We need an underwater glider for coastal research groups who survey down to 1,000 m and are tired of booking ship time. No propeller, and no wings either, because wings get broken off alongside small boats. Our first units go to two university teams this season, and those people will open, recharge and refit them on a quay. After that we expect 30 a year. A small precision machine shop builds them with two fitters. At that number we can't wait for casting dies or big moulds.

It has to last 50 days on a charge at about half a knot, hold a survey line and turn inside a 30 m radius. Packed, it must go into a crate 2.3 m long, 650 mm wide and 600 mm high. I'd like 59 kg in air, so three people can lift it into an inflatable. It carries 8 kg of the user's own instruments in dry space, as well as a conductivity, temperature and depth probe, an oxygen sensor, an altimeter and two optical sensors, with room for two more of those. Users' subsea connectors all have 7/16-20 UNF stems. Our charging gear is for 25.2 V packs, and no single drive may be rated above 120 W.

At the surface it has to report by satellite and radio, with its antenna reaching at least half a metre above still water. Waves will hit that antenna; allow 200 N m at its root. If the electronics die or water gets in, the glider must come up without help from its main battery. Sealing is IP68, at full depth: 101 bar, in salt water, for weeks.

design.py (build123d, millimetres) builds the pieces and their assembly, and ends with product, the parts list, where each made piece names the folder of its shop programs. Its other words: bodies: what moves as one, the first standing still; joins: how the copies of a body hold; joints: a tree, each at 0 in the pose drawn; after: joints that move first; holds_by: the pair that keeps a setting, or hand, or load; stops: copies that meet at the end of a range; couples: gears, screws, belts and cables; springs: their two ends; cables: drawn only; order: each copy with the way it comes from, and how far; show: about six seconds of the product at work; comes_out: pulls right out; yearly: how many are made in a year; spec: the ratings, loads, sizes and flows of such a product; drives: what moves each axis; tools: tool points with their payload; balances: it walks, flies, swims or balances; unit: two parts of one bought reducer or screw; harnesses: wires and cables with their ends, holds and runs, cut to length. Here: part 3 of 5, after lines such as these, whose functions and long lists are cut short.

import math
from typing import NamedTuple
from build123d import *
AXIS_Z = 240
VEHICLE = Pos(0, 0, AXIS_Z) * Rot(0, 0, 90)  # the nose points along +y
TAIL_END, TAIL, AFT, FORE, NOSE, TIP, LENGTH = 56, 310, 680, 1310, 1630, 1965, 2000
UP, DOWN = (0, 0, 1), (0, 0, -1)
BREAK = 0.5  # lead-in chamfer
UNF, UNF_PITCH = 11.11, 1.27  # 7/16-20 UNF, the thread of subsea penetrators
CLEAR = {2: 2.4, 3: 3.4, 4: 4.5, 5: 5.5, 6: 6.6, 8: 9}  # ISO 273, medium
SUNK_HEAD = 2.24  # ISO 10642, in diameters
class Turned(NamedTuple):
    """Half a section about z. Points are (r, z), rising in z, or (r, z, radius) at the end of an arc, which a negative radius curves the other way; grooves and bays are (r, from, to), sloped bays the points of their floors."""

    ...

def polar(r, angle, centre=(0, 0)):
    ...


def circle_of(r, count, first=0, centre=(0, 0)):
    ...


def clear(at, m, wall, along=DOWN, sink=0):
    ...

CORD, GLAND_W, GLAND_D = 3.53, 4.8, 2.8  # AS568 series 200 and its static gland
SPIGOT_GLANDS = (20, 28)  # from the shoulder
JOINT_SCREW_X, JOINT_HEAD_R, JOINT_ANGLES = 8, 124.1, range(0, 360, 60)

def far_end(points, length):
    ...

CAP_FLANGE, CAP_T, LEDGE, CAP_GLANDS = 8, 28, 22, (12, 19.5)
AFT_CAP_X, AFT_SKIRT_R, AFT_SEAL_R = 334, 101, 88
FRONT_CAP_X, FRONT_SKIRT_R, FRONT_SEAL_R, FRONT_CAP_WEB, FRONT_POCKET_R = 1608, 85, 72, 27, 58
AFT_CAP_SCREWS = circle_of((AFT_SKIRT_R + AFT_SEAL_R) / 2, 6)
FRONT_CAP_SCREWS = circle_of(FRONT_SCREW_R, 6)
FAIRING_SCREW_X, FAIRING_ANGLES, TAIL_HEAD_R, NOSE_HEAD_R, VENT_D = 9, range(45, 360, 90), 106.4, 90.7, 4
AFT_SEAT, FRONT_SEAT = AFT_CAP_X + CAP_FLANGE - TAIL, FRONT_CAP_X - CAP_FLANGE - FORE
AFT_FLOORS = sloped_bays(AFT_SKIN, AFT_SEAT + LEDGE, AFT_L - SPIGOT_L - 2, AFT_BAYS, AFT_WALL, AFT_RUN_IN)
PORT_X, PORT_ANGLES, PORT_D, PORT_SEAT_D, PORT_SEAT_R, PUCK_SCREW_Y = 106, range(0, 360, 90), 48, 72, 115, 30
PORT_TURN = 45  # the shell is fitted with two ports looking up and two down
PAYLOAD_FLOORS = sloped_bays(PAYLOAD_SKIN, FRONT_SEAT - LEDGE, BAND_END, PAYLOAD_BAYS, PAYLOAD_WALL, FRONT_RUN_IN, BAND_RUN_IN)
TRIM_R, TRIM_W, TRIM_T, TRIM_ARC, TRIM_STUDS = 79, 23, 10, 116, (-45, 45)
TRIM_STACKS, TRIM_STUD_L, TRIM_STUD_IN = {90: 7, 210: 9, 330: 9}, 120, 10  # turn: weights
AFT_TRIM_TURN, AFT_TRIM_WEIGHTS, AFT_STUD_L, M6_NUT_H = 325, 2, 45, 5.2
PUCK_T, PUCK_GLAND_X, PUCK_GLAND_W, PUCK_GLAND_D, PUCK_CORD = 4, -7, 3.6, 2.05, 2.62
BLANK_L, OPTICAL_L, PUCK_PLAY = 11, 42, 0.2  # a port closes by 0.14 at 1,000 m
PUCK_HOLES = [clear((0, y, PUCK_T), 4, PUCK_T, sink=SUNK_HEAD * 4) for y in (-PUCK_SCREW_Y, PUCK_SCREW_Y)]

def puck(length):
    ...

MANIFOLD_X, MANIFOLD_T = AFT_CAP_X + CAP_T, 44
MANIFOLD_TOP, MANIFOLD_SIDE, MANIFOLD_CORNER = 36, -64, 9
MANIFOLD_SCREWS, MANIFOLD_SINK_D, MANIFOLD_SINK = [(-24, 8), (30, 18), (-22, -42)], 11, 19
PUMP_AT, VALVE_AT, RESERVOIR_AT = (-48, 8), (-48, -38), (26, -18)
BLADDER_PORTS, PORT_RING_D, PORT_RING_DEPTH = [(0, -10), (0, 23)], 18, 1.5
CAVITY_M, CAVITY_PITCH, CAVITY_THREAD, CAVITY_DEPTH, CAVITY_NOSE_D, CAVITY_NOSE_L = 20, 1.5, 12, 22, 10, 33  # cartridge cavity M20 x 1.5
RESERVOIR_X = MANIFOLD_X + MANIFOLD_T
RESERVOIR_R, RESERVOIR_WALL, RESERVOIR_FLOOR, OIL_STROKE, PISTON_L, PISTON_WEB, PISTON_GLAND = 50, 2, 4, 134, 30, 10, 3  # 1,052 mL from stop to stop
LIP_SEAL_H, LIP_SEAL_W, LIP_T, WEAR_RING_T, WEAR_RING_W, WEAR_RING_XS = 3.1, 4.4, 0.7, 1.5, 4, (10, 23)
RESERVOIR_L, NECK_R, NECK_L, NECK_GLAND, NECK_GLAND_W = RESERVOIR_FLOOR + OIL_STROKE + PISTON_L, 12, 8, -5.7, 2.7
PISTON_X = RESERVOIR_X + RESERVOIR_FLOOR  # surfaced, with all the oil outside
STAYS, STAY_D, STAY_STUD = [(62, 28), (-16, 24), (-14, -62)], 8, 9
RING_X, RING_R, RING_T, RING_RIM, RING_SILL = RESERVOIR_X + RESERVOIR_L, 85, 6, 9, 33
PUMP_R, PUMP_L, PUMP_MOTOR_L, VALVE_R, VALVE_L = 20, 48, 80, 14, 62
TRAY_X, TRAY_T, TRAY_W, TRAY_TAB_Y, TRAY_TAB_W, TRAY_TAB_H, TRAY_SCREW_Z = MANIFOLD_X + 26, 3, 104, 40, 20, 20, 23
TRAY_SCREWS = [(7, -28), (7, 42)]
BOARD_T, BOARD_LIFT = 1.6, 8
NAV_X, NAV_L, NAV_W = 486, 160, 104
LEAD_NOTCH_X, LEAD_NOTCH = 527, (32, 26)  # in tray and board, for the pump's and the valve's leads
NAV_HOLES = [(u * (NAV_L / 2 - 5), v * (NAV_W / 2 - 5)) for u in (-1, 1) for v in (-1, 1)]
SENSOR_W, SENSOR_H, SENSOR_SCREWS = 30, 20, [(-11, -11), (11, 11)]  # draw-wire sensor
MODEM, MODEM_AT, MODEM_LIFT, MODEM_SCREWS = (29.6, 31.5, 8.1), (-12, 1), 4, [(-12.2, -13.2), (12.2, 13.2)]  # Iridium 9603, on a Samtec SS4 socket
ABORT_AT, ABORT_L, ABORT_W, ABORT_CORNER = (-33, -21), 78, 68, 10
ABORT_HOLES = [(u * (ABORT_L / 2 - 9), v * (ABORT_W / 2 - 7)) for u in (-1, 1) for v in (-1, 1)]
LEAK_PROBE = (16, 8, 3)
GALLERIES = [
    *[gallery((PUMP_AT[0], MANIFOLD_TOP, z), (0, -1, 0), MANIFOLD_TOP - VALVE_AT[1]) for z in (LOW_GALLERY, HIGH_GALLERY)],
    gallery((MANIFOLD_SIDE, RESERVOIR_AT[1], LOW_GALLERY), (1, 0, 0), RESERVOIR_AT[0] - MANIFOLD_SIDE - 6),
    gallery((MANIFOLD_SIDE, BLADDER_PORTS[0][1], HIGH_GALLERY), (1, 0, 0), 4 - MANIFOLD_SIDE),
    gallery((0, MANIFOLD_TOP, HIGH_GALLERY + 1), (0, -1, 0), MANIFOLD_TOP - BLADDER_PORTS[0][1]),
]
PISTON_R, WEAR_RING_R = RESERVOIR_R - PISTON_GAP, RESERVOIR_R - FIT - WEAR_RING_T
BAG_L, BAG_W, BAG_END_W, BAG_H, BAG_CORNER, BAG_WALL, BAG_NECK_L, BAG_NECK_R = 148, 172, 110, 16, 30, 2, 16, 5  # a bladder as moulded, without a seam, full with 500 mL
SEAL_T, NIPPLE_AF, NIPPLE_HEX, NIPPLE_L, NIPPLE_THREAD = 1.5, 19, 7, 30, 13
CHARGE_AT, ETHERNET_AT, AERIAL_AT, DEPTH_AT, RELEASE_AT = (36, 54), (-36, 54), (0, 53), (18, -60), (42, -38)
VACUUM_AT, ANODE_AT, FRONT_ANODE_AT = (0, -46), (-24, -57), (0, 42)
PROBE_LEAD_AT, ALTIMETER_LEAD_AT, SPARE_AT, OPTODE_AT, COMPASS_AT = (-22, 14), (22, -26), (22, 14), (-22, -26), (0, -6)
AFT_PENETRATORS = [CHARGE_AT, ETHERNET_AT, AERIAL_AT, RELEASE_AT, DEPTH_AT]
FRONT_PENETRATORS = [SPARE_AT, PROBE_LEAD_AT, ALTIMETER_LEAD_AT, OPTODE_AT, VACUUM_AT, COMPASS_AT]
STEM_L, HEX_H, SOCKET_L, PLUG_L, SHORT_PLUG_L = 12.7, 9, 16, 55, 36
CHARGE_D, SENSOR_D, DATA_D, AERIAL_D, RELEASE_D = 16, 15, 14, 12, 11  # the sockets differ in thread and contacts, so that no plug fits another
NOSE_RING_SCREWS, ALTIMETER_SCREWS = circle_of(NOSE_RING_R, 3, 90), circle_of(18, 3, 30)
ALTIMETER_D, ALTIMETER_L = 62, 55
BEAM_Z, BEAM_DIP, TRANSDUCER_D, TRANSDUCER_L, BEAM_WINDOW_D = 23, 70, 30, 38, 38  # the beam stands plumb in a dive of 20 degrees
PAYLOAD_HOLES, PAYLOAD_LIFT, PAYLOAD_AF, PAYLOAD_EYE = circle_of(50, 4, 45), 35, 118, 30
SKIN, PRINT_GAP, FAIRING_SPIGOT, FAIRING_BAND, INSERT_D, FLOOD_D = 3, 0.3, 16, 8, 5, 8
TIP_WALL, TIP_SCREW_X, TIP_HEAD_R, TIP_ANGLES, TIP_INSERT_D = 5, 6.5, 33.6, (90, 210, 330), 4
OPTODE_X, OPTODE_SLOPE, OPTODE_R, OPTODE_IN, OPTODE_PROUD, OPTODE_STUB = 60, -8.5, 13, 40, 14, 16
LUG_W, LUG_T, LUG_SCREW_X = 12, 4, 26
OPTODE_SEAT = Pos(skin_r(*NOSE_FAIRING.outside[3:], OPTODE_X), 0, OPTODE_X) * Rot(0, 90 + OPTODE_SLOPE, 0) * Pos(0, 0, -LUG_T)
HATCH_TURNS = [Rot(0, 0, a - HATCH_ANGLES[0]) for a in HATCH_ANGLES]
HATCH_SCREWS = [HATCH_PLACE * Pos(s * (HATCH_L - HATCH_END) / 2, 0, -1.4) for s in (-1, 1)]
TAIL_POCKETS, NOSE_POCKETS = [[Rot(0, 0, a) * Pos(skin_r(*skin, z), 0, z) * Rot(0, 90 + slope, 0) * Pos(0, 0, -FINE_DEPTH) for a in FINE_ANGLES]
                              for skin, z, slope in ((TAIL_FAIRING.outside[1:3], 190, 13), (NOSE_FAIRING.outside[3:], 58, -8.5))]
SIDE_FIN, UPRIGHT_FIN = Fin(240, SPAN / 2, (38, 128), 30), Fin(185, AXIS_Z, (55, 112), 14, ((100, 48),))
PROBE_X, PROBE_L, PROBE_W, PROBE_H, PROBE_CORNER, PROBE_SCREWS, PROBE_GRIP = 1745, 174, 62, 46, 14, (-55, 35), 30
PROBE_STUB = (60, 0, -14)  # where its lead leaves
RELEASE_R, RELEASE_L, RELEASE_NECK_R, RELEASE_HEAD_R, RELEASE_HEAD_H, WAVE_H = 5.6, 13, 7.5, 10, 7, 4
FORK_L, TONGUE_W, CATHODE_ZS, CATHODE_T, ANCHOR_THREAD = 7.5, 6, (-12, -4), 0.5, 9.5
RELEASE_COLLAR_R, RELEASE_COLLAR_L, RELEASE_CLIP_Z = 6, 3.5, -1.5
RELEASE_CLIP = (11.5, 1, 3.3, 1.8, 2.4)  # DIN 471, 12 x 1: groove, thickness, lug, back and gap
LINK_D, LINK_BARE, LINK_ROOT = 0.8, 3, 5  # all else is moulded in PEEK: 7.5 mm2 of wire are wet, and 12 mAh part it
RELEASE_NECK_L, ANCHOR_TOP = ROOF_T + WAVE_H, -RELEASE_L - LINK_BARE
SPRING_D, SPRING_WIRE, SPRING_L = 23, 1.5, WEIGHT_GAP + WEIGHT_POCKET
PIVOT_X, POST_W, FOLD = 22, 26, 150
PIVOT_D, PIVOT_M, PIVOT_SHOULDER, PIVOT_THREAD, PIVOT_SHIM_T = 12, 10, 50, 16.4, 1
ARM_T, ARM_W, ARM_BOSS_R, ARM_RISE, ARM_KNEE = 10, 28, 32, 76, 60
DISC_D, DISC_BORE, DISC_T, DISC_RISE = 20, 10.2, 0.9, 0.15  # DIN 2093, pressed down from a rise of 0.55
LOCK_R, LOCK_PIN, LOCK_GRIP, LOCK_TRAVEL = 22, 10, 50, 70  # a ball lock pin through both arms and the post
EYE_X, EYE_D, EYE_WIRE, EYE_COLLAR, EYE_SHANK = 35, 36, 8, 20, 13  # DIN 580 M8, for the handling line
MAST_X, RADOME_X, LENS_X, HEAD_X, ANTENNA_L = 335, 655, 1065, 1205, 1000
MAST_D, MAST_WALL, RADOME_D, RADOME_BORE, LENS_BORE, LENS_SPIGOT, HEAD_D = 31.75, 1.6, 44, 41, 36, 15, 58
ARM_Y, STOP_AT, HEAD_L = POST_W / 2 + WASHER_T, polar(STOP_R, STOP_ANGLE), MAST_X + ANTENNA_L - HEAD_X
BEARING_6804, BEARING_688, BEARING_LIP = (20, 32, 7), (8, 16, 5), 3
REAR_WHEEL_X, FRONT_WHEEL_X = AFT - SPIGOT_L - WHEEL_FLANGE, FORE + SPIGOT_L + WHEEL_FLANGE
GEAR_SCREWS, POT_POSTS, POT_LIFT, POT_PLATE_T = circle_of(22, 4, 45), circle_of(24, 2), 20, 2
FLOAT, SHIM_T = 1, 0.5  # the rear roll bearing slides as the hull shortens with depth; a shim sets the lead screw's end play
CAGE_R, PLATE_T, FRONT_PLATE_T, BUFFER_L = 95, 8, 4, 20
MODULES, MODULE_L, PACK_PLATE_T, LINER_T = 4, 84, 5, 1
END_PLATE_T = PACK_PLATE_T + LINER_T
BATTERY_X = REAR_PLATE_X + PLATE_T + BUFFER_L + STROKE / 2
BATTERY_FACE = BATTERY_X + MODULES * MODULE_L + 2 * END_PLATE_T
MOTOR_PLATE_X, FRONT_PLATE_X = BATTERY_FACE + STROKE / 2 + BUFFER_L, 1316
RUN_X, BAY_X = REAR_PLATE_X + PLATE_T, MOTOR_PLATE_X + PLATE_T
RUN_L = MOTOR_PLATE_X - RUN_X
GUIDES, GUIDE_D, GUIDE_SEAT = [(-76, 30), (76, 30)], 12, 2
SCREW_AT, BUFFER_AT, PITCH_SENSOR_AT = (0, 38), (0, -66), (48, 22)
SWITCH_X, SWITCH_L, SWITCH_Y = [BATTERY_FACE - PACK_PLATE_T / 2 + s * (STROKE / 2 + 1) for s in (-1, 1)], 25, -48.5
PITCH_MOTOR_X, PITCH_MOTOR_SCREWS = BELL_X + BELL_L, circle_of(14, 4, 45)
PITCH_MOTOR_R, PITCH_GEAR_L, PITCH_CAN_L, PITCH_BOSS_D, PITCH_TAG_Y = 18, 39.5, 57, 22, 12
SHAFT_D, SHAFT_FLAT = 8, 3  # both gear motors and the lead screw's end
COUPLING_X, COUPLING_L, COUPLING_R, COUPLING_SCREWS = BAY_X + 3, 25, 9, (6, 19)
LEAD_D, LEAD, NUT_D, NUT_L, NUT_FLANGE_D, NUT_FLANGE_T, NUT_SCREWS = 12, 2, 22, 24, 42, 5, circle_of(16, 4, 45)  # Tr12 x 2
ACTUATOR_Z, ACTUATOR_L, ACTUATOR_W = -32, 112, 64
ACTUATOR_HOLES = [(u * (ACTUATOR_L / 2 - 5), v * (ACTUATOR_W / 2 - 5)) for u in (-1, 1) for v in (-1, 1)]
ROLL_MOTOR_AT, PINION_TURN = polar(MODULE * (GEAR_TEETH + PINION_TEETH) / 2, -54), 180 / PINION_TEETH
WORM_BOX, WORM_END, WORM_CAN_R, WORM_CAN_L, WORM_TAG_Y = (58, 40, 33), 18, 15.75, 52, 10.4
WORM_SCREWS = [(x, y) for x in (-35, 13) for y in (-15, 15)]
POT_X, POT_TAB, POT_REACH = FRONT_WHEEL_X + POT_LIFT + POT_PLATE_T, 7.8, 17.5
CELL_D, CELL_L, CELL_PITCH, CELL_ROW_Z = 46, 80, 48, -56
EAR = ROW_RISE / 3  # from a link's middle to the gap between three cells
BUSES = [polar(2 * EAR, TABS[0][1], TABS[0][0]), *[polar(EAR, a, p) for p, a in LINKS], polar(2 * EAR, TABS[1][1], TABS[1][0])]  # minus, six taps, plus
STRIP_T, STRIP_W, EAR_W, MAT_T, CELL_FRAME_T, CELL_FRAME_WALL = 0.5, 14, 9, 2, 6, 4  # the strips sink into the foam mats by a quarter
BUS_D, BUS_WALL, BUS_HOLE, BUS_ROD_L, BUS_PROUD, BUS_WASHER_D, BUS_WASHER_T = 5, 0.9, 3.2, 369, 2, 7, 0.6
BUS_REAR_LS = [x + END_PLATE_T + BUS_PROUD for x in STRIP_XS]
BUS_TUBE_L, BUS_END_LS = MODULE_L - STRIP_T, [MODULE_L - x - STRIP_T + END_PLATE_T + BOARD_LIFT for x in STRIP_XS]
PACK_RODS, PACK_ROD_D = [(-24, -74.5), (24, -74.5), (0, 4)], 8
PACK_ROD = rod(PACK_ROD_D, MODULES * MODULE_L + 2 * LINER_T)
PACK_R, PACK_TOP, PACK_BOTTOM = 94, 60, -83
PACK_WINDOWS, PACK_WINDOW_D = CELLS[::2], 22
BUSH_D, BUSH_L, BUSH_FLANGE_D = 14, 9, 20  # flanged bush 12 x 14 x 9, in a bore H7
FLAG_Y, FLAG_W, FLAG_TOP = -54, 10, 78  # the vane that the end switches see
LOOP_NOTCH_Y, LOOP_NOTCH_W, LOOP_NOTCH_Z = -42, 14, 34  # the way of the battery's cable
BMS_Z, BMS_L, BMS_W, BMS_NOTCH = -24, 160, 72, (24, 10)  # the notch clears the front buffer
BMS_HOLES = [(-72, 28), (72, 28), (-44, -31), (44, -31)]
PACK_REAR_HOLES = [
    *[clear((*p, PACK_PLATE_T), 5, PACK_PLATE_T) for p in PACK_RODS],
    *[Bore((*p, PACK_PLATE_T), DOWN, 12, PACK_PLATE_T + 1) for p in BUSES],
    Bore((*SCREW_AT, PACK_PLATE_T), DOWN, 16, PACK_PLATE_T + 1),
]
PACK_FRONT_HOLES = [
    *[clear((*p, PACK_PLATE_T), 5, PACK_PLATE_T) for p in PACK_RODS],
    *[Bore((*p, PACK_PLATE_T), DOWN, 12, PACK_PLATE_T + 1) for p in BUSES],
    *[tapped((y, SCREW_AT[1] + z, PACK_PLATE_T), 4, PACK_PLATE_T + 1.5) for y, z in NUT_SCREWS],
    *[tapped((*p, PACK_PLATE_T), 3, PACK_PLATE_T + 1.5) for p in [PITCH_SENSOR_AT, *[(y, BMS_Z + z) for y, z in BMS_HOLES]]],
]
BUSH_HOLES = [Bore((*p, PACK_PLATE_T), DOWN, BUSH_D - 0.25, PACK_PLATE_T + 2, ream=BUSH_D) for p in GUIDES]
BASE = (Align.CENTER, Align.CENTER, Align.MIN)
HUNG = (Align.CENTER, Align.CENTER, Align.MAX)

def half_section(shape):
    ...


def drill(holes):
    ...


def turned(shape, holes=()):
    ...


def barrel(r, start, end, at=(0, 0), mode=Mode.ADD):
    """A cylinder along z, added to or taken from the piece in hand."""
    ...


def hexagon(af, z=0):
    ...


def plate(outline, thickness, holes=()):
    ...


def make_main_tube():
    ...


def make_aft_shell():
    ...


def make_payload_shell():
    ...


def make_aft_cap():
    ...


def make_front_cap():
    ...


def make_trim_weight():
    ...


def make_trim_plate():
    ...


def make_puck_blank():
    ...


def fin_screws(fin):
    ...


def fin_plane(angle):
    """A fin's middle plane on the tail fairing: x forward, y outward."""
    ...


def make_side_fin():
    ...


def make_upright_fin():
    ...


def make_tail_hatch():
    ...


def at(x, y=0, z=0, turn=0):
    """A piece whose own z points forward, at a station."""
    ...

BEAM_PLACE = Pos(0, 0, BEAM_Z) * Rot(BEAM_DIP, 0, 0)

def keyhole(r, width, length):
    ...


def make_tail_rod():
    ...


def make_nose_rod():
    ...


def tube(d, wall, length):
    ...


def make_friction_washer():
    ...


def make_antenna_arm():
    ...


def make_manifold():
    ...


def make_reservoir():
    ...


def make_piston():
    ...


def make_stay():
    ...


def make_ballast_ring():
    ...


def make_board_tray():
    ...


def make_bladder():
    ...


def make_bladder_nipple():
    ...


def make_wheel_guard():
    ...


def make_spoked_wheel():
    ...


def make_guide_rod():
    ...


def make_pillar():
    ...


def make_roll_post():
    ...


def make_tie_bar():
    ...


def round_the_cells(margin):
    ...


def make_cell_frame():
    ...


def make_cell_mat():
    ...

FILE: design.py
def pack_liner_outline():
    """Its holes are narrower than the plate's, so that no live bus can touch the aluminium."""
    with BuildSketch() as outline:
        add(round_the_cells(CELL_FRAME_WALL))
        for places, d in ((BUSES, BUS_D + 1), (PACK_RODS, PACK_ROD_D + 0.2), ([(y, BMS_Z + z) for y, z in BMS_HOLES], 4)):
            with Locations(*places):
                Circle(d / 2, mode=Mode.SUBTRACT)
    return outline.sketch


def make_pack_liner():
    return plate(pack_liner_outline(), LINER_T)


def link_outline():
    with BuildSketch() as outline:
        SlotCenterToCenter(CELL_PITCH, STRIP_W, rotation=90)
        with Locations((EAR / 2, 0)):
            SlotCenterToCenter(EAR, EAR_W)
        with Locations((EAR, 0)):
            Circle(BUS_HOLE / 2, mode=Mode.SUBTRACT)
    return outline.sketch


def tab_outline():
    with BuildSketch() as outline:
        Circle(STRIP_W / 2)
        with Locations((EAR, 0)):
            SlotCenterToCenter(2 * EAR, EAR_W)
        with Locations((2 * EAR, 0)):
            Circle(BUS_HOLE / 2, mode=Mode.SUBTRACT)
    return outline.sketch


def make_link_strip():
    return plate(link_outline(), STRIP_T)


def make_end_tab():
    return plate(tab_outline(), STRIP_T)


def make_bus_tube():
    return tube(BUS_D, BUS_WALL, BUS_TUBE_L)


def make_short_bus_tube():
    return tube(BUS_D, BUS_WALL, BUS_END_LS[0])


def make_long_bus_tube():
    return tube(BUS_D, BUS_WALL, BUS_END_LS[1])


def make_long_rear_tube():
    return tube(BUS_D, BUS_WALL, BUS_REAR_LS[0])


def make_short_rear_tube():
    return tube(BUS_D, BUS_WALL, BUS_REAR_LS[1])


def make_pack_rod():
    return turned(*PACK_ROD)


def pack_plate_outline(front):
    with BuildSketch() as outline:
        Circle(PACK_R)
        with Locations((0, PACK_BOTTOM)):
            Rectangle(3 * PACK_R, PACK_TOP - PACK_BOTTOM, align=(Align.CENTER, Align.MIN), mode=Mode.INTERSECT)
        fillet(outline.vertices(), 8)
        with Locations(*PACK_WINDOWS):
            Circle(PACK_WINDOW_D / 2, mode=Mode.SUBTRACT)
        if front:
            with Locations((FLAG_Y, PACK_TOP)):
                RectangleRounded(FLAG_W, 2 * (FLAG_TOP - PACK_TOP), 2)
            Circle(PACK_R, mode=Mode.INTERSECT)
            with Locations((LOOP_NOTCH_Y, PACK_TOP)):
                RectangleRounded(LOOP_NOTCH_W, 2 * (PACK_TOP - LOOP_NOTCH_Z), 5, mode=Mode.SUBTRACT)
            with Locations(SCREW_AT):
                Circle(NUT_D / 2 + 0.2, mode=Mode.SUBTRACT)
    return outline.sketch


def make_pack_rear_plate():
    return plate(pack_plate_outline(False), PACK_PLATE_T, PACK_REAR_HOLES + BUSH_HOLES)


def make_pack_front_plate():
    return plate(pack_plate_outline(True), PACK_PLATE_T, PACK_FRONT_HOLES + BUSH_HOLES)


# ================================================================ Circuit boards
def board_outline(length, width, corner):
    with BuildSketch() as outline:
        Rectangle(length, width)
        chamfer(outline.vertices(), corner)
    return outline.sketch


def bare_board(outline, screws, pegs=(), small_screws=()):
    with BuildPart() as board:
        extrude(outline, BOARD_T, dir=UP)
        for places, d in ((screws, 3.2), (pegs, 3), (small_screws, 2.2)):
            for place in places:
                with Locations(place):
                    Hole(d / 2)
    return board.part


def battery_board_outline():
    with BuildSketch() as outline:
        Rectangle(BMS_L, BMS_W)
        chamfer(outline.vertices().group_by(Axis.Y)[0], 14)
        with Locations((0, -BMS_W / 2)):
            RectangleRounded(*BMS_NOTCH, 3, mode=Mode.SUBTRACT)
    return outline.sketch


def payload_board_outline():
    with BuildSketch() as outline:
        RegularPolygon(PAYLOAD_AF / 2, 8, major_radius=False, rotation=22.5)
        Circle(PAYLOAD_EYE / 2, mode=Mode.SUBTRACT)  # the penetrators' leads come through
    return outline.sketch


BMS_PINS = [(y, z - BMS_Z) for y, z in BUSES]
TRUNK_SOCKET_AT, PACK_SOCKET_AT = (NAV_L / 2 - 10.5, -14), (-33, 26.5)
TRUNK_PEGS = [(TRUNK_SOCKET_AT[0] + 5.82, TRUNK_SOCKET_AT[1])]  # Micro-Fit 43045-0600
PACK_PEGS = [(PACK_SOCKET_AT[0] + x, PACK_SOCKET_AT[1] + 4.32) for x in (-2.35, 2.35)]  # Micro-Fit 43650-0400
MODEM_HOLES = [(MODEM_AT[0] + x, MODEM_AT[1] + y) for x, y in MODEM_SCREWS]
RESERVE_AT = (-27, -4)
RESERVE_RIVETS = [(RESERVE_AT[0] + x, RESERVE_AT[1] + y) for x, y in ((12.3, -11.2), (25.8, 11.2), (39.3, -11.2))]  # holder BA9VPC, for a battery PP3


def navigation_board_outline():
    with BuildSketch() as outline:
        add(board_outline(NAV_L, NAV_W, 2))
        with Locations((LEAD_NOTCH_X - NAV_X, -NAV_W / 2)):
            RectangleRounded(*LEAD_NOTCH, 3, mode=Mode.SUBTRACT)
    return outline.sketch


def make_navigation_board():
    return bare_board(navigation_board_outline(), NAV_HOLES, TRUNK_PEGS, MODEM_HOLES)


def make_abort_board():
    return bare_board(board_outline(ABORT_L, ABORT_W, ABORT_CORNER), ABORT_HOLES, small_screws=RESERVE_RIVETS)


def make_actuator_board():
    return bare_board(board_outline(ACTUATOR_L, ACTUATOR_W, 2), ACTUATOR_HOLES)


def make_battery_board():
    return bare_board(battery_board_outline(), BMS_HOLES + BMS_PINS, PACK_PEGS)


def make_payload_board():
    return bare_board(payload_board_outline(), PAYLOAD_HOLES)


# ================================================================ Standard parts
def socket_screw(d, length, head, key):
    """head: its half section, from the shank to its top."""
    tip = 0.11 * min(d, 5)
    with BuildPart() as screw:
        revolve(half_section(Turned([(d / 2 - tip, -length), (d / 2, tip - length), *head])), Axis.Z)
        extrude(hexagon(key, head[-1][1]), -0.4 * d, mode=Mode.SUBTRACT)
    return screw.part


def make_cap_screw(d, length):  # ISO 4762
    head, key = {2: (3.8, 1.5), 3: (5.5, 2.5), 4: (7, 3), 5: (8.5, 4), 6: (10, 5), 8: (13, 6)}[d]
    return socket_screw(d, length, [(d / 2, 0), (head / 2, 0), (head / 2, 0.9 * d), (0.45 * head, d)], key)


def make_sunk_screw(d, length):  # ISO 10642
    return socket_screw(d, length, [(d / 2, d * (1 - SUNK_HEAD) / 2), (SUNK_HEAD * d / 2, 0)], {3: 2, 4: 2.5, 5: 3}[d])


def make_button_screw(d, length):  # ISO 7380
    return socket_screw(d, length, [(d / 2, 0), (0.95 * d, 0), (0.95 * d, 0.08 * d), (0.42 * d, 0.55 * d, d)], {3: 2, 4: 2.5, 6: 4}[d])


def make_set_screw(d, length):  # ISO 4026
    return socket_screw(d, length, [(d / 2, 0)], d / 2)


def make_nut(d, af, height, collar=0):
    with BuildPart() as nut:
        extrude(hexagon(af), height)
        if collar:
            barrel(0.45 * af, height, collar)
        Hole(d / 2)
    return nut.part


def make_pin(d, start, end):
    with BuildPart() as pin:
        barrel(d / 2, start, end)
        chamfer(pin.edges().filter_by(GeomType.CIRCLE), 0.4)
    return pin.part


def make_ring(bore, outside, start, end):
    with BuildPart() as ring:
        barrel(outside / 2, start, end)
        barrel(bore / 2, start, end, mode=Mode.SUBTRACT)
    return ring.part


def make_bearing_rings(bore, outside, width):
    parting, pitch_r, ball_r, rings = bore + 0.32 * (outside - bore), (bore + outside) / 4, 0.14 * (outside - bore), []
    for small, large, seat in ((bore, parting, 0), (bore + outside - parting, outside, -1)):
        with BuildPart() as ring:
            add(make_ring(small, large, 0, width))
            chamfer(ring.edges().filter_by(GeomType.CIRCLE).group_by(SortBy.RADIUS)[seat], 0.3)
            if seat:
                add(make_ring(parting + 0.4, small, 0.4, width - 0.4))  # the shields
            with Locations((0, 0, width / 2)):  # the row of balls goes with the outer ring
                Torus(pitch_r, ball_r if seat else ball_r + 0.03, mode=Mode.ADD if seat else Mode.SUBTRACT)
        rings.append(ring.part)
    return rings


def make_circlip(groove_d, thickness, lug, back, gap):  # DIN 471
    r = groove_d / 2
    eye = math.degrees(math.asin((gap + lug) / (groove_d + lug)))
    with BuildSketch() as outline:
        with Locations((0, 0.2 * back)):
            Circle(r + 0.8 * back)
        Rectangle(gap + 2 * lug, r + lug, align=(Align.CENTER, Align.MAX))
        Circle(r + lug, mode=Mode.INTERSECT)
        Circle(r, mode=Mode.SUBTRACT)
        Rectangle(gap, 2 * r, align=(Align.CENTER, Align.MAX), mode=Mode.SUBTRACT)
        with Locations(*[polar(r + lug / 2, 270 + s * eye) for s in (-1, 1)]):
            Circle(lug / 4, mode=Mode.SUBTRACT)
    return plate(outline.sketch, thickness)


def make_disc_spring():
    with BuildPart() as disc:
        with BuildSketch(Plane.XZ):
            Polygon((DISC_D / 2, 0), (DISC_D / 2, DISC_T), (DISC_BORE / 2, DISC_T + DISC_RISE), (DISC_BORE / 2, DISC_RISE), align=None)
        revolve(axis=Axis.Z)
    return disc.part


def make_eye_bolt():
    with BuildPart() as bolt:
        revolve(half_section(Turned([(3.25, -EYE_SHANK), (4, 0.75 - EYE_SHANK), (4, 0), (EYE_COLLAR / 2, 0), (EYE_COLLAR / 2, 2.7), (2.2, 6)])), Axis.Z)
        with Locations(Pos(0, 0, EYE_D / 2) * Rot(90, 0, 0)):
            Torus((EYE_D - EYE_WIRE) / 2, EYE_WIRE / 2)
    return bolt.part


def make_o_ring(bore, cord):
    with BuildPart() as ring:
        Torus((bore + cord) / 2, cord / 2)
    return ring.part


def make_piston_seal():
    """A U that opens toward the oil; the spring between its lips isn't drawn."""
    bore, root = 2 * RESERVOIR_R, 2 * (RESERVOIR_R - LIP_SEAL_H)
    with BuildPart() as seal:
        add(make_ring(root, bore, 0, LIP_SEAL_W))
        add(make_ring(root + 2 * LIP_T, bore - 2 * LIP_T, 0, LIP_SEAL_W - 2 * LIP_T), mode=Mode.SUBTRACT)
    return seal.part


def make_wear_ring():
    with BuildPart() as ring:
        add(make_ring(2 * WEAR_RING_R, 2 * (WEAR_RING_R + WEAR_RING_T), 0, WEAR_RING_W))
        with Locations((0, RESERVOIR_R)):
            Box(3, 4 * WEAR_RING_T, WEAR_RING_W, align=BASE, mode=Mode.SUBTRACT)
    return ring.part


def make_standoff(length):
    with BuildPart() as post:
        extrude(hexagon(5.5), length)
        barrel(1.5, -6, 0)
        barrel(1.5, length - 6, length, mode=Mode.SUBTRACT)
    return post.part


def make_gallery_plug():  # DIN 908 M8 x 1
    return socket_screw(8, 8, [(4, 0), (6, 0), (6, 3)], 4)


def make_guide_bush():
    return turned(Turned([(BUSH_D / 2 - 0.3, 1 - BUSH_L), (BUSH_D / 2, 1.8 - BUSH_L), (BUSH_D / 2, 0), (BUSH_FLANGE_D / 2, 0), (BUSH_FLANGE_D / 2, 1)], [(GUIDE_D / 2 + 0.04, 1 - BUSH_L), (GUIDE_D / 2 + 0.04, 1)]))


def make_ear_clamp():
    bore = 2 * (BAG_NECK_R + BAG_WALL) - 0.6
    with BuildPart() as clamp:
        barrel(bore / 2 + 0.6, 0, 7)
        with Locations((bore / 2 + 1, 0)):
            Box(4, 4, 7, align=BASE)
        Hole(bore / 2)
    return clamp.part


def make_buffer():
    return turned(Turned([(2, -6), (2, 0), (7.5, 0), (7.5, 2), (6, BUFFER_L - 2), (4, BUFFER_L, 2)]))


# ================================================================ Bought units
def penetrator(body):
    """A stem 7/16-20 UNF and a hexagon with a face gland, under the half section body."""
    with BuildPart() as unit:
        extrude(hexagon(19), HEX_H)
        add(make_ring(12.4, 17.2, 0, 1.35), mode=Mode.SUBTRACT)
        revolve(half_section(Turned([(UNF / 2 - 0.8, -STEM_L), (UNF / 2, 0.8 - STEM_L), (UNF / 2, HEX_H), *[(r, HEX_H + z) for r, z in body]])), Axis.Z)
    return unit.part


def make_bulkhead_connector(d=SENSOR_D):
    return penetrator([(d / 2, 0), (d / 2, SOCKET_L - 1), (d / 2 - 1, SOCKET_L)])


def make_compass():
    """On a stalk in the flooded nose, 400 from the nearest motor and 550 from the cells."""
    return penetrator([(5, 0), (5, 65), (10, 70), (10, 103), (8, 105)])


def make_depth_sensor():
    return penetrator([(9, 0), (9, 15), (6, 18)])


def make_vacuum_valve():
    return penetrator([(8, 0), (8, 8), (9, 8), (9, 13), (7, 15)])


def make_oxygen_optode():
    """The foil is its outer face; its lead leaves the stub at the inner end."""
    top, end = LUG_T + OPTODE_PROUD, -OPTODE_IN - OPTODE_STUB
    with BuildPart() as optode:
        revolve(half_section(Turned([(5, end), (5, -OPTODE_IN), (OPTODE_R - 1, -OPTODE_IN), (OPTODE_R, 1 - OPTODE_IN), (OPTODE_R, top - 4), (OPTODE_R - 4, top, 4)])), Axis.Z)
        extrude(keyhole(LUG_W, LUG_W, LUG_SCREW_X), LUG_T)
        drill([clear((LUG_SCREW_X, 0, LUG_T), 4, LUG_T, sink=SUNK_HEAD * 4)])
    return optode.part


def make_wet_plug(d=SENSOR_D, length=PLUG_L, tip=3.5):
    r = d / 2
    return turned(Turned([(r + 1.5, 0), (r + 1.5, SOCKET_L + 4), (r - 0.5, SOCKET_L + 6), (r - 0.5, length - 12), (tip, length)], [(r, 0), (r, SOCKET_L - 2), (0, SOCKET_L - 2)]))


def make_dummy_plug(d=SENSOR_D):
    return make_wet_plug(d, SHORT_PLUG_L, 5)


def make_leak_probe():
    with BuildPart() as probe:
        Box(*LEAK_PROBE, align=BASE)
        fillet(probe.edges().filter_by(Axis.Z), 1.5)
    return probe.part


def make_satellite_modem():
    """Its plug and its antenna socket aren't drawn."""
    with BuildPart() as modem:
        Box(*MODEM, align=BASE)
        fillet(modem.edges().filter_by(Axis.Z), 1)
        with Locations(*MODEM_SCREWS):
            Hole(CLEAR[2] / 2)
    return modem.part


def make_anode():
    return turned(Turned([(3, -8), (3, 0), (12, 0), (12, 22), (8, 26, 4)]))


def make_optical_puck():
    with BuildPart() as sensor:
        revolve(half_section(puck(OPTICAL_L)), Axis.Z)
        for window in circle_of(13, 4, 45):
            barrel(5, PUCK_T - 0.6, PUCK_T, window, Mode.SUBTRACT)
        drill(PUCK_HOLES)
    return sensor.part


def make_altimeter():
    with BuildPart() as sounder:
        barrel(ALTIMETER_D / 2, 0, ALTIMETER_L)
        fillet(sounder.edges().sort_by(Axis.Z)[-1], 4)
        barrel(5, -12, 0)
        with Locations(BEAM_PLACE):
            Cylinder(TRANSDUCER_D / 2, TRANSDUCER_L, align=BASE)
        for place in ALTIMETER_SCREWS:
            barrel(2, 0, 10, place, Mode.SUBTRACT)
    return sounder.part


def make_ctd_probe():
    with BuildPart() as probe:
        with BuildSketch():
            RectangleRounded(PROBE_L, PROBE_W, PROBE_CORNER)
        extrude(amount=PROBE_H)
        fillet(probe.edges().group_by(Axis.Z)[-1], 10)
        with Locations(Pos(PROBE_L / 2 - 26, 0, PROBE_H + 8) * Rot(0, 90, 0)):  # the inductive cell
            Cylinder(15, 34)
            Cylinder(6.5, 34, mode=Mode.SUBTRACT)
        barrel(1.5, PROBE_H, PROBE_H + 14, (10, 0))  # thermistor
        barrel(6, PROBE_H - 2, PROBE_H, (-22, 0), Mode.SUBTRACT)  # pressure port
        with Locations((PROBE_STUB[0], 0, 0)):
            Box(18, 16, 7 - PROBE_STUB[2], align=(Align.MIN, Align.CENTER, Align.MAX))
        with Locations(*[(x, 0, PROBE_H) for x in PROBE_SCREWS]):
            CounterBoreHole(CLEAR[5] / 2, 5, PROBE_H - PROBE_GRIP)
    return probe.part


def release_neck(gap=0):
    with BuildSketch() as neck:
        Circle(RELEASE_NECK_R + gap)
        Rectangle(3 * RELEASE_NECK_R, 2 * (RELEASE_COLLAR_R + 0.2 + gap), mode=Mode.INTERSECT)
    return neck.sketch


def make_release_cathode():
    return make_ring(2 * (RELEASE_R - CATHODE_T), 2 * RELEASE_R, *CATHODE_ZS)


def make_release_body():
    with BuildPart() as body:
        barrel(RELEASE_R, -RELEASE_L - FORK_L, 0)
        barrel(RELEASE_COLLAR_R, -RELEASE_COLLAR_L, 0)
        extrude(release_neck(), RELEASE_NECK_L)
        barrel(RELEASE_HEAD_R, RELEASE_NECK_L, RELEASE_NECK_L + RELEASE_HEAD_H)
        with Locations((0, 0, -RELEASE_L)):
            Box(3 * RELEASE_R, TONGUE_W + 0.2, FORK_L, align=HUNG, mode=Mode.SUBTRACT)
        add(make_release_cathode(), mode=Mode.SUBTRACT)
        add(make_ring(RELEASE_CLIP[0], 3 * RELEASE_R, RELEASE_CLIP_Z, RELEASE_CLIP_Z + RELEASE_CLIP[1] + 0.1), mode=Mode.SUBTRACT)
    return body.part


def make_release_link():
    """The burn wire, from where it leaves the body to its headed end in the anchor."""
    root = ANCHOR_TOP - LINK_ROOT
    return turned(Turned([(2, root), (2, root + 1), (LINK_D / 2, root + 1), (LINK_D / 2, -RELEASE_L)]))


def make_release_anchor():
    """It insulates the wire from the weight, its screw and its spring."""
    with BuildPart() as anchor:
        revolve(half_section(Turned([(RELEASE_R - BREAK, -SPRING_L), (RELEASE_R, BREAK - SPRING_L), (RELEASE_R, ANCHOR_TOP)])), Axis.Z)
        with Locations(*[(0, s * (TONGUE_W + RELEASE_R) / 2, -RELEASE_L - FORK_L - BREAK) for s in (-1, 1)]):
            Box(3 * RELEASE_R, RELEASE_R, FORK_L, align=BASE, mode=Mode.SUBTRACT)
        barrel(2, -SPRING_L, ANCHOR_THREAD - SPRING_L, mode=Mode.SUBTRACT)
        add(make_release_link(), mode=Mode.SUBTRACT)
    return anchor.part


def make_pivot_bolt():  # ISO 7379, shoulder f9
    r = PIVOT_D / 2 - 0.02
    return socket_screw(PIVOT_M, PIVOT_SHOULDER + PIVOT_THREAD, [(PIVOT_M / 2, -PIVOT_SHOULDER), (r - 0.3, -PIVOT_SHOULDER), (r, 0.3 - PIVOT_SHOULDER), (r, 0), (9, 0), (9, 8.2), (8.2, 9)], 6)


def make_lock_pin():
    """With handle and button; the two balls behind the far arm aren't drawn."""
    r, tip = LOCK_PIN / 2, -LOCK_GRIP - 8
    return turned(Turned([(r - 1.2, tip), (r, tip + 1.2), (r, 0), (r + 2, 0), (r + 2, 2.5), (9.5, 2.5), (11, 4, 1.5), (11, 16), (9.5, 17.5, 1.5), (4, 17.5), (4, 21.5)]))


def make_antenna_core():
    """Radio dipole, strobe and satellite helix, potted one above the other; two spiders hold it in the lens and let the water by."""
    lens, r = HEAD_X - LENS_X, LENS_BORE / 2 - 0.1
    with BuildPart() as core:
        for start in (-LENS_SPIGOT, lens + LENS_SPIGOT - 10):
            barrel(r, start, start + 10)
        with PolarLocations(r + 2, 3):
            Hole(9)
        revolve(half_section(Turned([(5, -200), (5, -LENS_SPIGOT), (9, -LENS_SPIGOT), (9, lens + 25), (11, lens + 27), (11, lens + 115)])), Axis.Z)
    return core.part


def cartridge(body):
    """A nose and a thread for the manifold's cavity, under the half section body; its own seals aren't drawn."""
    nose = CAVITY_NOSE_D / 2 - 0.02
    with BuildPart() as unit:
        revolve(half_section(Turned([(nose - 0.5, -CAVITY_NOSE_L), (nose, 1 - CAVITY_NOSE_L), (nose, 1 - CAVITY_DEPTH), (7, 1 - CAVITY_DEPTH), (7, -CAVITY_THREAD), (CAVITY_M / 2, -CAVITY_THREAD), (CAVITY_M / 2, 8), *body])), Axis.Z)
        extrude(hexagon(24), 8)
    return unit.part


def make_pump():
    end = PUMP_L + PUMP_MOTOR_L
    with BuildPart() as pump:
        add(cartridge([(PUMP_R - 3, 8), (PUMP_R, 11), (PUMP_R, PUMP_L), (PUMP_R - 1, PUMP_L), (PUMP_R, PUMP_L + 1), (PUMP_R, end - 1), (PUMP_R - 1, end)]))
        barrel(1.5, -CAVITY_NOSE_L, 14, mode=Mode.SUBTRACT)  # outlet
        barrel(3.05, 14, end - 14, mode=Mode.SUBTRACT)
        barrel(12.5, 18, 38, mode=Mode.SUBTRACT)  # the cylinder drum's room
        barrel(10, PUMP_L + 8, end - 22, mode=Mode.SUBTRACT)  # the stator's bore
    return pump.part


def make_pump_rotor():
    end = PUMP_L + PUMP_MOTOR_L
    return turned(Turned([(3, 14.1), (3, 18.5), (12, 18.5), (12, 37.5), (3, 37.5), (3, PUMP_L + 9), (9.5, PUMP_L + 9), (9.5, end - 23), (3, end - 23), (3, end - 14.1)]))


def make_return_valve():
    return cartridge([(VALVE_R - 1, 8), (VALVE_R, 9), (VALVE_R, VALVE_L - 8), (7, VALVE_L - 8), (7, VALVE_L)])


def make_draw_wire_sensor():
    with BuildPart() as sensor:
        with BuildSketch():
            RectangleRounded(SENSOR_W, SENSOR_W, 4)
            with Locations(*SENSOR_SCREWS):
                Circle(CLEAR[3] / 2, mode=Mode.SUBTRACT)
        extrude(amount=SENSOR_H)
        barrel(2, -4, 0)  # the wire's nozzle
    return sensor.part


def make_wire_anchor():
    with BuildPart() as anchor:
        extrude(hexagon(5.5), 3)
        barrel(1.5, -6, 7)
    return anchor.part


def flatted_shaft(start, end, flat):
    with BuildPart() as shaft:
        add(make_pin(SHAFT_D, start, end))
        with Locations((SHAFT_FLAT, 0, end)):
            Box(SHAFT_D, SHAFT_D, flat, align=(Align.MIN, Align.CENTER, Align.MAX), mode=Mode.SUBTRACT)
    return shaft.part


def make_pitch_gearbox():
    with BuildPart() as box:
        add(make_pin(2 * PITCH_MOTOR_R, -PITCH_GEAR_L, 0))
        barrel(PITCH_BOSS_D / 2, 0, 2.5)
        barrel(SHAFT_D / 2 + 0.05, -7, 2.5, mode=Mode.SUBTRACT)
        for place in PITCH_MOTOR_SCREWS:
            barrel(1.5, -7, 0, place, Mode.SUBTRACT)
    return box.part


def make_pitch_motor():
    end = -PITCH_GEAR_L - PITCH_CAN_L
    with BuildPart() as motor:
        barrel(PITCH_MOTOR_R - 0.1, end, -PITCH_GEAR_L)
        fillet(motor.edges().sort_by(Axis.Z)[0], 1)
        barrel(5.7, end - 2, end)
        with Locations((-PITCH_TAG_Y, 0, end), (PITCH_TAG_Y, 0, end)):
            Box(0.5, 3.2, 6, align=HUNG)
    return motor.part


def make_roll_gearbox():
    with BuildPart() as box:
        with Locations((WORM_END, 0)):
            Box(*WORM_BOX, align=(Align.MAX, Align.CENTER, Align.MAX))
        fillet(box.edges().filter_by(Axis.Z), 3)
        barrel(6.5, 0, 1)
        Hole(SHAFT_D / 2 + 0.05)
        for place in WORM_SCREWS:
            barrel(2, -6, 0, place, Mode.SUBTRACT)
    return box.part


def make_roll_motor():
    back = Plane((WORM_END - WORM_BOX[0] - WORM_CAN_L, 0, -WORM_BOX[2] / 2), x_dir=(0, 1, 0), z_dir=(1, 0, 0))
    with BuildPart() as motor:
        with Locations(back):
            Cylinder(WORM_CAN_R, WORM_CAN_L, align=BASE)
            fillet(motor.edges().sort_by(Axis.X)[0], 1.5)
            Cylinder(6.3, 2.4, align=HUNG)
            with Locations((-WORM_TAG_Y, 0), (WORM_TAG_Y, 0)):
                Box(0.5, 2.8, 8, align=HUNG)
    return motor.part


def make_lead_screw():
    journal, end = SHAFT_D / 2 + 0.004, COUPLING_X + 11 - RUN_X
    start = [(journal, 0), (5, 0), (5, 4), (LEAD_D / 2, 5)]
    with BuildPart() as screw:
        revolve(half_section(Turned([(journal - BREAK, -BEARING_688[2]), (journal, BREAK - BEARING_688[2]), *start, *far_end(start, RUN_L), (journal, end - BREAK), (journal - BREAK, end)])), Axis.Z)
        with Locations((0, SHAFT_FLAT, end)):
            Box(SHAFT_D, SHAFT_D, 10, align=(Align.CENTER, Align.MIN, Align.MAX), mode=Mode.SUBTRACT)
    return screw.part


def make_lead_nut():
    low, r = NUT_FLANGE_T - NUT_L, NUT_D / 2 - 0.05
    body = Turned([(r - BREAK, low), (r, low + BREAK), (r, 0), (NUT_FLANGE_D / 2, 0), (NUT_FLANGE_D / 2, NUT_FLANGE_T)], [(LEAD_D / 2 + 0.05, low), (LEAD_D / 2 + 0.05, NUT_FLANGE_T)])
    return turned(body, [clear((*p, NUT_FLANGE_T), 4, NUT_FLANGE_T) for p in NUT_SCREWS])


def make_potentiometer_body():
    with BuildPart() as body:
        barrel(8.25, -8.5, 0)
        barrel(3.5, 0, 7)
        with Locations((0, -6.25, -2.6)):
            Box(14, 12.5, 1.4)
        with Locations(*[(x, -POT_REACH / 2, -3.55) for x in (-5, 0, 5)]):
            Box(2.2, POT_REACH, 0.5)
        with Locations((POT_TAB, 0, 0.5)):
            Box(0.9, 2.4, 2)
        barrel(3.06, -1.5, 7, mode=Mode.SUBTRACT)
    return body.part

def make_potentiometer_shaft():
    with BuildPart() as shaft:
        add(make_pin(6, -1.4, 20))
        with Locations((0, 1.5, 20)):
            Box(8, 4, 10, align=(Align.CENTER, Align.MIN, Align.MAX), mode=Mode.SUBTRACT)
    return shaft.part


# ================================================================ Places
def aft(x, y=0, z=0, turn=0):
    """A piece whose own z points aft."""
    return at(x, y, z) * Rot(0, 180, 0) * Rot(0, 0, turn)


def radial(x, r, angle, centre=(0, 0)):
    return at(x, *centre, angle) * Pos(r, 0, 0) * Rot(0, 90, 0)


def level(x, y, z):
    return VEHICLE * Pos(x, y, z)


def side(x, y, z):
    """A piece whose own z points to starboard, -y."""
    return level(x, y, z) * Rot(90, 0, 0)


def on_front_cap(place, out=0):
    return at(FRONT_CAP_X + out, -place[0], place[1])


def in_hole(hole, out=0):
    return Plane(hole.at, z_dir=-Vector(hole.along)).location * Pos(0, 0, out)


def in_bilge(start, floor, share):
    """On the floor of a shell's sloped bay, a share of the way to its deep end."""
    (r0, z0), (r1, z1) = floor[:2]
    return level(start + z0 + share * (z1 - z0), 0, 0.08 - r0 - share * (r1 - r0)) * Rot(0, math.degrees(math.atan((r1 - r0) / (z1 - z0))), 0)


def way(x, y, z):
    return [-y, x, z]


def point(x, y=0, z=0):
    return way(x, y, AXIS_Z + z)


FLIP = Rot(180, 0, 0)
MODULE_XS = [BATTERY_X + END_PLATE_T + k * MODULE_L for k in range(MODULES)]
BUS_REAR_X, BUS_X, BUS_SETS = BATTERY_X - BUS_PROUD, BATTERY_FACE + BOARD_LIFT + BOARD_T, (BUSES[1::2], BUSES[::2])
BUS_ENDS = [*[aft(BUS_REAR_X, *p) for p in BUSES], *[at(BUS_X, *p) for p in BUSES]]
NAV_Z, TRIM_X, AFT_TRIM_X = MANIFOLD_TOP + TRAY_T + BOARD_LIFT, FORE + FRONT_SEAT - LEDGE, RING_X + RING_T + M6_NUT_H
TRIM_PLACES = [(TRIM_X - M6_NUT_H - (k + 1) * TRIM_T, turn) for turn, count in TRIM_STACKS.items() for k in range(count)]
TRIM_ANGLES, TRIM_STUD_END = [turn + a for turn in TRIM_STACKS for a in TRIM_STUDS], TRIM_X + TRIM_STUD_IN - TRIM_STUD_L
BOARD_POSTS = [
    *[at(BATTERY_FACE, y, BMS_Z + z) for y, z in BMS_HOLES],
    *[at(BAY_X, y, ACTUATOR_Z + z) for y, z in ACTUATOR_HOLES],
    *[level(NAV_X + x, y, NAV_Z - BOARD_LIFT) for x, y in NAV_HOLES],
    *[at(RING_X + RING_T, ABORT_AT[0] + y, ABORT_AT[1] + z) for y, z in ABORT_HOLES],
]
SENSOR_PLACES = [at(BAY_X, *PITCH_SENSOR_AT), at(RING_X + RING_T, *RESERVOIR_AT)]
PUCK_PLACES = [radial(FORE + PORT_X, PORT_SEAT_R, a + PORT_TURN) for a in PORT_ANGLES]
FIN_SCREW_PLACES = [at(TAIL_END) * fin_plane(a) * Pos(*p) for a, fin in ((0, SIDE_FIN), (180, SIDE_FIN), (90, UPRIGHT_FIN), (270, UPRIGHT_FIN)) for p in fin_screws(fin)]
FIN_SCREW_PLACES = [place * FLIP if k % 4 > 1 else place for k, place in enumerate(FIN_SCREW_PLACES)]
FAIRING_RINGS = [(TAIL + FAIRING_SCREW_X, TAIL_HEAD_R, AFT_SKIRT_R), (NOSE - FAIRING_SCREW_X, NOSE_HEAD_R, FRONT_SKIRT_R)]
ROLL_BEARING_PLACES = [at(REAR_WHEEL_X + BEARING_LIP + FLOAT), aft(FRONT_WHEEL_X - BEARING_LIP)]
SCREW_BEARING_PLACES = [aft(RUN_X, *SCREW_AT), at(MOTOR_PLATE_X, *SCREW_AT)]
LOCK_PLACE = side(PIVOT_X + LOCK_R, -ARM_Y - ARM_T, 0)
ROLL_MOTOR_PLACE = at(FRONT_PLATE_X, *ROLL_MOTOR_AT)
MODEM_PLACE = level(NAV_X + MODEM_AT[0], MODEM_AT[1], NAV_Z + BOARD_T)
LEAK_PLACES = [in_bilge(TAIL, AFT_FLOORS[-1], 0.3), in_bilge(FORE, PAYLOAD_FLOORS[-1], 0.75)]
POCKET_PLACES = [*[at(TAIL_END) * place for place in TAIL_POCKETS], *[at(NOSE) * place for place in NOSE_POCKETS]]
HATCH_SCREW_PLACES = [at(TAIL_END) * turn * place for turn in HATCH_TURNS for place in HATCH_SCREWS]
OPTODE_PLACE = at(NOSE) * OPTODE_SEAT
PIVOT_NUT_SIDE = side(PIVOT_X, ARM_Y + ARM_T, 0) * FLIP

if __name__ == "__main__":
    m3x6, m3x10, m3x25 = [make_cap_screw(3, length) for length in (6, 10, 25)]
    m4x8, m4x10, m4x12, m4x16, m4x20 = [make_cap_screw(4, length) for length in (8, 10, 12, 16, 20)]
    m5x12, m5x16, m5x20, m5x35 = [make_cap_screw(5, length) for length in (12, 16, 20, 35)]
    m2x16, m6x35, m8x20 = make_cap_screw(2, 16), make_cap_screw(6, 35), make_cap_screw(8, 20)
    joint_screw, fairing_screw, plate_screw = make_sunk_screw(5, 14), make_sunk_screw(4, 12), make_button_screw(4, 10)
    fin_screw, arm_screw, coupling_screw = make_button_screw(4, 25), make_button_screw(6, 20), make_set_screw(4, 5)
    fin_nut, bus_nut, pack_rod = make_nut(4, 7, 3.2, 5), make_nut(3, 5.5, 2.4), make_pack_rod()
    bus_rod, bus_washer, long_rear_tube, short_rear_tube = make_pin(3, -BUS_ROD_L, 0), make_ring(BUS_HOLE, BUS_WASHER_D, 0, BUS_WASHER_T), make_long_rear_tube(), make_short_rear_tube()
    puck_screw, tip_screw, tip_insert = make_sunk_screw(4, 10), make_sunk_screw(3, 10), make_ring(3, TIP_INSERT_D, -4, 0)
    wheel_guard, guard_screw, wear_ring = make_wheel_guard(), make_button_screw(3, 6), make_wear_ring()
    bus_tube, short_bus_tube, long_bus_tube = make_bus_tube(), make_short_bus_tube(), make_long_bus_tube()
    insert, friction_washer, disc_spring = make_ring(4, INSERT_D, -6, 0), make_friction_washer(), make_disc_spring()
    plug_seal, nipple_seal, gallery_plug = make_ring(8.2, 11.5, 0, 1), make_ring(11.4, 19, 0, SEAL_T), make_gallery_plug()
    joint_ring, aft_ring, front_ring = [make_o_ring(bore, CORD) for bore in (228, 170, 138)]
    puck_ring, face_ring, port_ring = make_o_ring(43.25, PUCK_CORD), make_o_ring(13, 1.8), make_o_ring(14, 2)
    roll_bearing, screw_bearing = make_bearing_rings(*BEARING_6804), make_bearing_rings(*BEARING_688)
    standoff, long_standoff, payload_standoff = [make_standoff(length) for length in (BOARD_LIFT, POT_LIFT, PAYLOAD_LIFT)]
    cell = turned(Turned([(CELL_D / 2 - 1, 0), (CELL_D / 2, 1), (CELL_D / 2, CELL_L - 2), (CELL_D / 2 - 1, CELL_L - 1), (8, CELL_L - 1), (8, CELL_L)]))
    cell_frame, cell_mat, link_strip, end_tab, bush = make_cell_frame(), make_cell_mat(), make_link_strip(), make_end_tab(), make_guide_bush()
    wheel, guide_rod, tie_bar, pillar, buffer = make_spoked_wheel(), make_guide_rod(), make_tie_bar(), make_pillar(), make_buffer()
    end_switch, sensor, anchor = make_pin(5, 0, SWITCH_L), make_draw_wire_sensor(), make_wire_anchor()
    switch_nut, hub_screw, antenna_arm = make_nut(5, 8, 2.7), make_set_screw(3, 5), make_antenna_arm()
    stay, nipple, bladder, ear_clamp = make_stay(), make_bladder_nipple(), make_bladder(), make_ear_clamp()
    connector, wet_plug, anode, leak_probe = make_bulkhead_connector(), make_wet_plug(), make_anode(), make_leak_probe()
    modem_spacer, modem_nut, roll_post, pack_liner = make_ring(2.2, 4, 0, MODEM_LIFT), make_nut(2, 4, 1.6), make_roll_post(), make_pack_liner()
    optical_puck, puck_blank, tail_rod, nose_rod = make_optical_puck(), make_puck_blank(), make_tail_rod(), make_nose_rod()
    side_fin, upright_fin, tail_hatch = make_side_fin(), make_upright_fin(), make_tail_hatch()
    trim_weight, trim_plate, trim_stud, trim_nut = make_trim_weight(), make_trim_plate(), make_pin(6, -TRIM_STUD_L, 0), make_nut(6, 10, M6_NUT_H, 7)
    aft_stud, stud_nut = make_pin(6, -AFT_STUD_L, 0), make_nut(6, 10, M6_NUT_H)

    assembly = Compound(children=[
        at(AFT) * make_main_tube(),  # Main tube-1
        at(TAIL) * make_aft_shell(),  # Aft shell-1
        at(FORE, turn=PORT_TURN) * make_payload_shell(),  # Payload shell-1
        *[at(x + s * (gland + GLAND_W / 2)) * joint_ring for x, s in ((AFT, -1), (FORE, 1)) for gland in SPIGOT_GLANDS],  # Joint ring
        *[radial(x, JOINT_HEAD_R, a) * joint_screw for x in (AFT - JOINT_SCREW_X, FORE + JOINT_SCREW_X) for a in JOINT_ANGLES],  # Joint screw

        at(AFT_CAP_X) * make_aft_cap(),  # Aft cap-1
        *[at(AFT_CAP_X + gland + GLAND_W / 2) * aft_ring for gland in CAP_GLANDS],  # Aft cap ring
        aft(FRONT_CAP_X) * make_front_cap(),  # Front cap-1
        *[at(FRONT_CAP_X - gland - GLAND_W / 2) * front_ring for gland in CAP_GLANDS],  # Front cap ring
        *[aft(AFT_CAP_X, *p) * m5x20 for p in AFT_CAP_SCREWS],  # Cap screw
        *[on_front_cap(p) * m5x20 for p in FRONT_CAP_SCREWS],  # Cap screw
        *[aft(AFT_CAP_X - 0.67, *p) * face_ring for p in AFT_PENETRATORS],  # Face ring
        *[on_front_cap(p, 0.67) * face_ring for p in FRONT_PENETRATORS],  # Face ring
        aft(AFT_CAP_X, *CHARGE_AT) * make_bulkhead_connector(CHARGE_D),  # Charge socket-1
        aft(AFT_CAP_X, *ETHERNET_AT) * make_bulkhead_connector(DATA_D),  # Data socket-1
        aft(AFT_CAP_X, *AERIAL_AT) * make_bulkhead_connector(AERIAL_D),  # Antenna socket-1
        aft(AFT_CAP_X, *RELEASE_AT) * make_bulkhead_connector(RELEASE_D),  # Release socket-1
        *[on_front_cap(p) * connector for p in FRONT_PENETRATORS[:4]],  # Bulkhead connector
        aft(AFT_CAP_X - HEX_H - 2, *CHARGE_AT) * make_dummy_plug(CHARGE_D),  # Run plug-1
        aft(AFT_CAP_X - HEX_H - 2, *ETHERNET_AT) * make_dummy_plug(DATA_D),  # Data cap-1
        aft(AFT_CAP_X - HEX_H - 2, *AERIAL_AT) * make_wet_plug(AERIAL_D),  # Antenna plug-1
        aft(AFT_CAP_X - HEX_H - 2, *RELEASE_AT) * make_wet_plug(RELEASE_D, SHORT_PLUG_L),  # Release plug-1
        on_front_cap(SPARE_AT, HEX_H + 2) * make_dummy_plug(),  # Dummy plug-1
        *[on_front_cap(p, HEX_H + 2) * wet_plug for p in (PROBE_LEAD_AT, ALTIMETER_LEAD_AT, OPTODE_AT)],  # Wet plug
        aft(AFT_CAP_X, *DEPTH_AT) * make_depth_sensor(),  # Depth sensor-1
        on_front_cap(VACUUM_AT) * make_vacuum_valve(),  # Vacuum valve-1
        aft(AFT_CAP_X, *ANODE_AT) * anode,  # Anode-1
        on_front_cap(FRONT_ANODE_AT) * anode,  # Anode-2
        on_front_cap(COMPASS_AT) * make_compass(),  # Compass-1
        *[place * leak_probe for place in LEAK_PLACES],  # Leak probe

        at(MANIFOLD_X) * make_manifold(),  # Manifold-1
        *[at(MANIFOLD_X + PORT_RING_DEPTH / 2, *p) * port_ring for p in BLADDER_PORTS],  # Oil port ring
        *[at(MANIFOLD_X) * in_hole(hole) * plug_seal for hole in GALLERIES],  # Plug seal
        *[at(MANIFOLD_X) * in_hole(hole, 1) * gallery_plug for hole in GALLERIES],  # Gallery plug
        *[at(RESERVOIR_X - MANIFOLD_SINK, *p) * m6x35 for p in MANIFOLD_SCREWS],  # Manifold screw
        at(RESERVOIR_X, *PUMP_AT) * make_pump(),  # Pump-1
        at(RESERVOIR_X, *PUMP_AT) * make_pump_rotor(),  # Pump rotor-1
        at(RESERVOIR_X, *VALVE_AT) * make_return_valve(),  # Return valve-1
        at(RESERVOIR_X, *RESERVOIR_AT) * make_reservoir(),  # Reservoir-1
        at(RESERVOIR_X + NECK_GLAND + NECK_GLAND_W / 2, *RESERVOIR_AT) * make_o_ring(20.5, 2),  # Neck ring-1
        at(PISTON_X, *RESERVOIR_AT) * make_piston(),  # Piston-1
        at(PISTON_X + PISTON_GLAND + GLAND_W - LIP_SEAL_W, *RESERVOIR_AT) * make_piston_seal(),  # Piston ring-1
        *[at(PISTON_X + x, *RESERVOIR_AT) * wear_ring for x in WEAR_RING_XS],  # Wear ring
        at(BATTERY_FACE, *PITCH_SENSOR_AT) * anchor,  # Wire anchor-1
        at(PISTON_X + PISTON_WEB, *RESERVOIR_AT) * anchor,  # Wire anchor-2
        *[at(RESERVOIR_X, *p) * stay for p in STAYS],  # Stay
        at(RING_X) * make_ballast_ring(),  # Ballast ring-1
        *[at(RING_X + RING_T, *p) * m5x16 for p in STAYS],  # Stay screw
        *[place * sensor for place in SENSOR_PLACES],  # Travel sensor
        *[place * Pos(*p, SENSOR_H) * m3x25 for place in SENSOR_PLACES for p in SENSOR_SCREWS],  # Sensor screw
        level(TRAY_X, 0, MANIFOLD_TOP) * make_board_tray(),  # Board tray-1
        *[level(TRAY_X + x, y, MANIFOLD_TOP + TRAY_T) * m4x8 for x, y in TRAY_SCREWS],  # Tray screw
        *[at(RING_X + RING_T + TRAY_T, y, TRAY_SCREW_Z) * m4x8 for y in (-TRAY_TAB_Y, TRAY_TAB_Y)],  # Tray screw
        level(NAV_X, 0, NAV_Z) * make_navigation_board(),  # Navigation board-1
        *[MODEM_PLACE * Pos(*p) * modem_spacer for p in MODEM_SCREWS],  # Modem spacer
        MODEM_PLACE * Pos(0, 0, MODEM_LIFT) * make_satellite_modem(),  # Satellite modem-1
        *[MODEM_PLACE * Pos(*p, MODEM_LIFT + MODEM[2]) * m2x16 for p in MODEM_SCREWS],  # Modem screw
        *[MODEM_PLACE * Pos(*p, -BOARD_T) * FLIP * modem_nut for p in MODEM_SCREWS],  # Modem nut
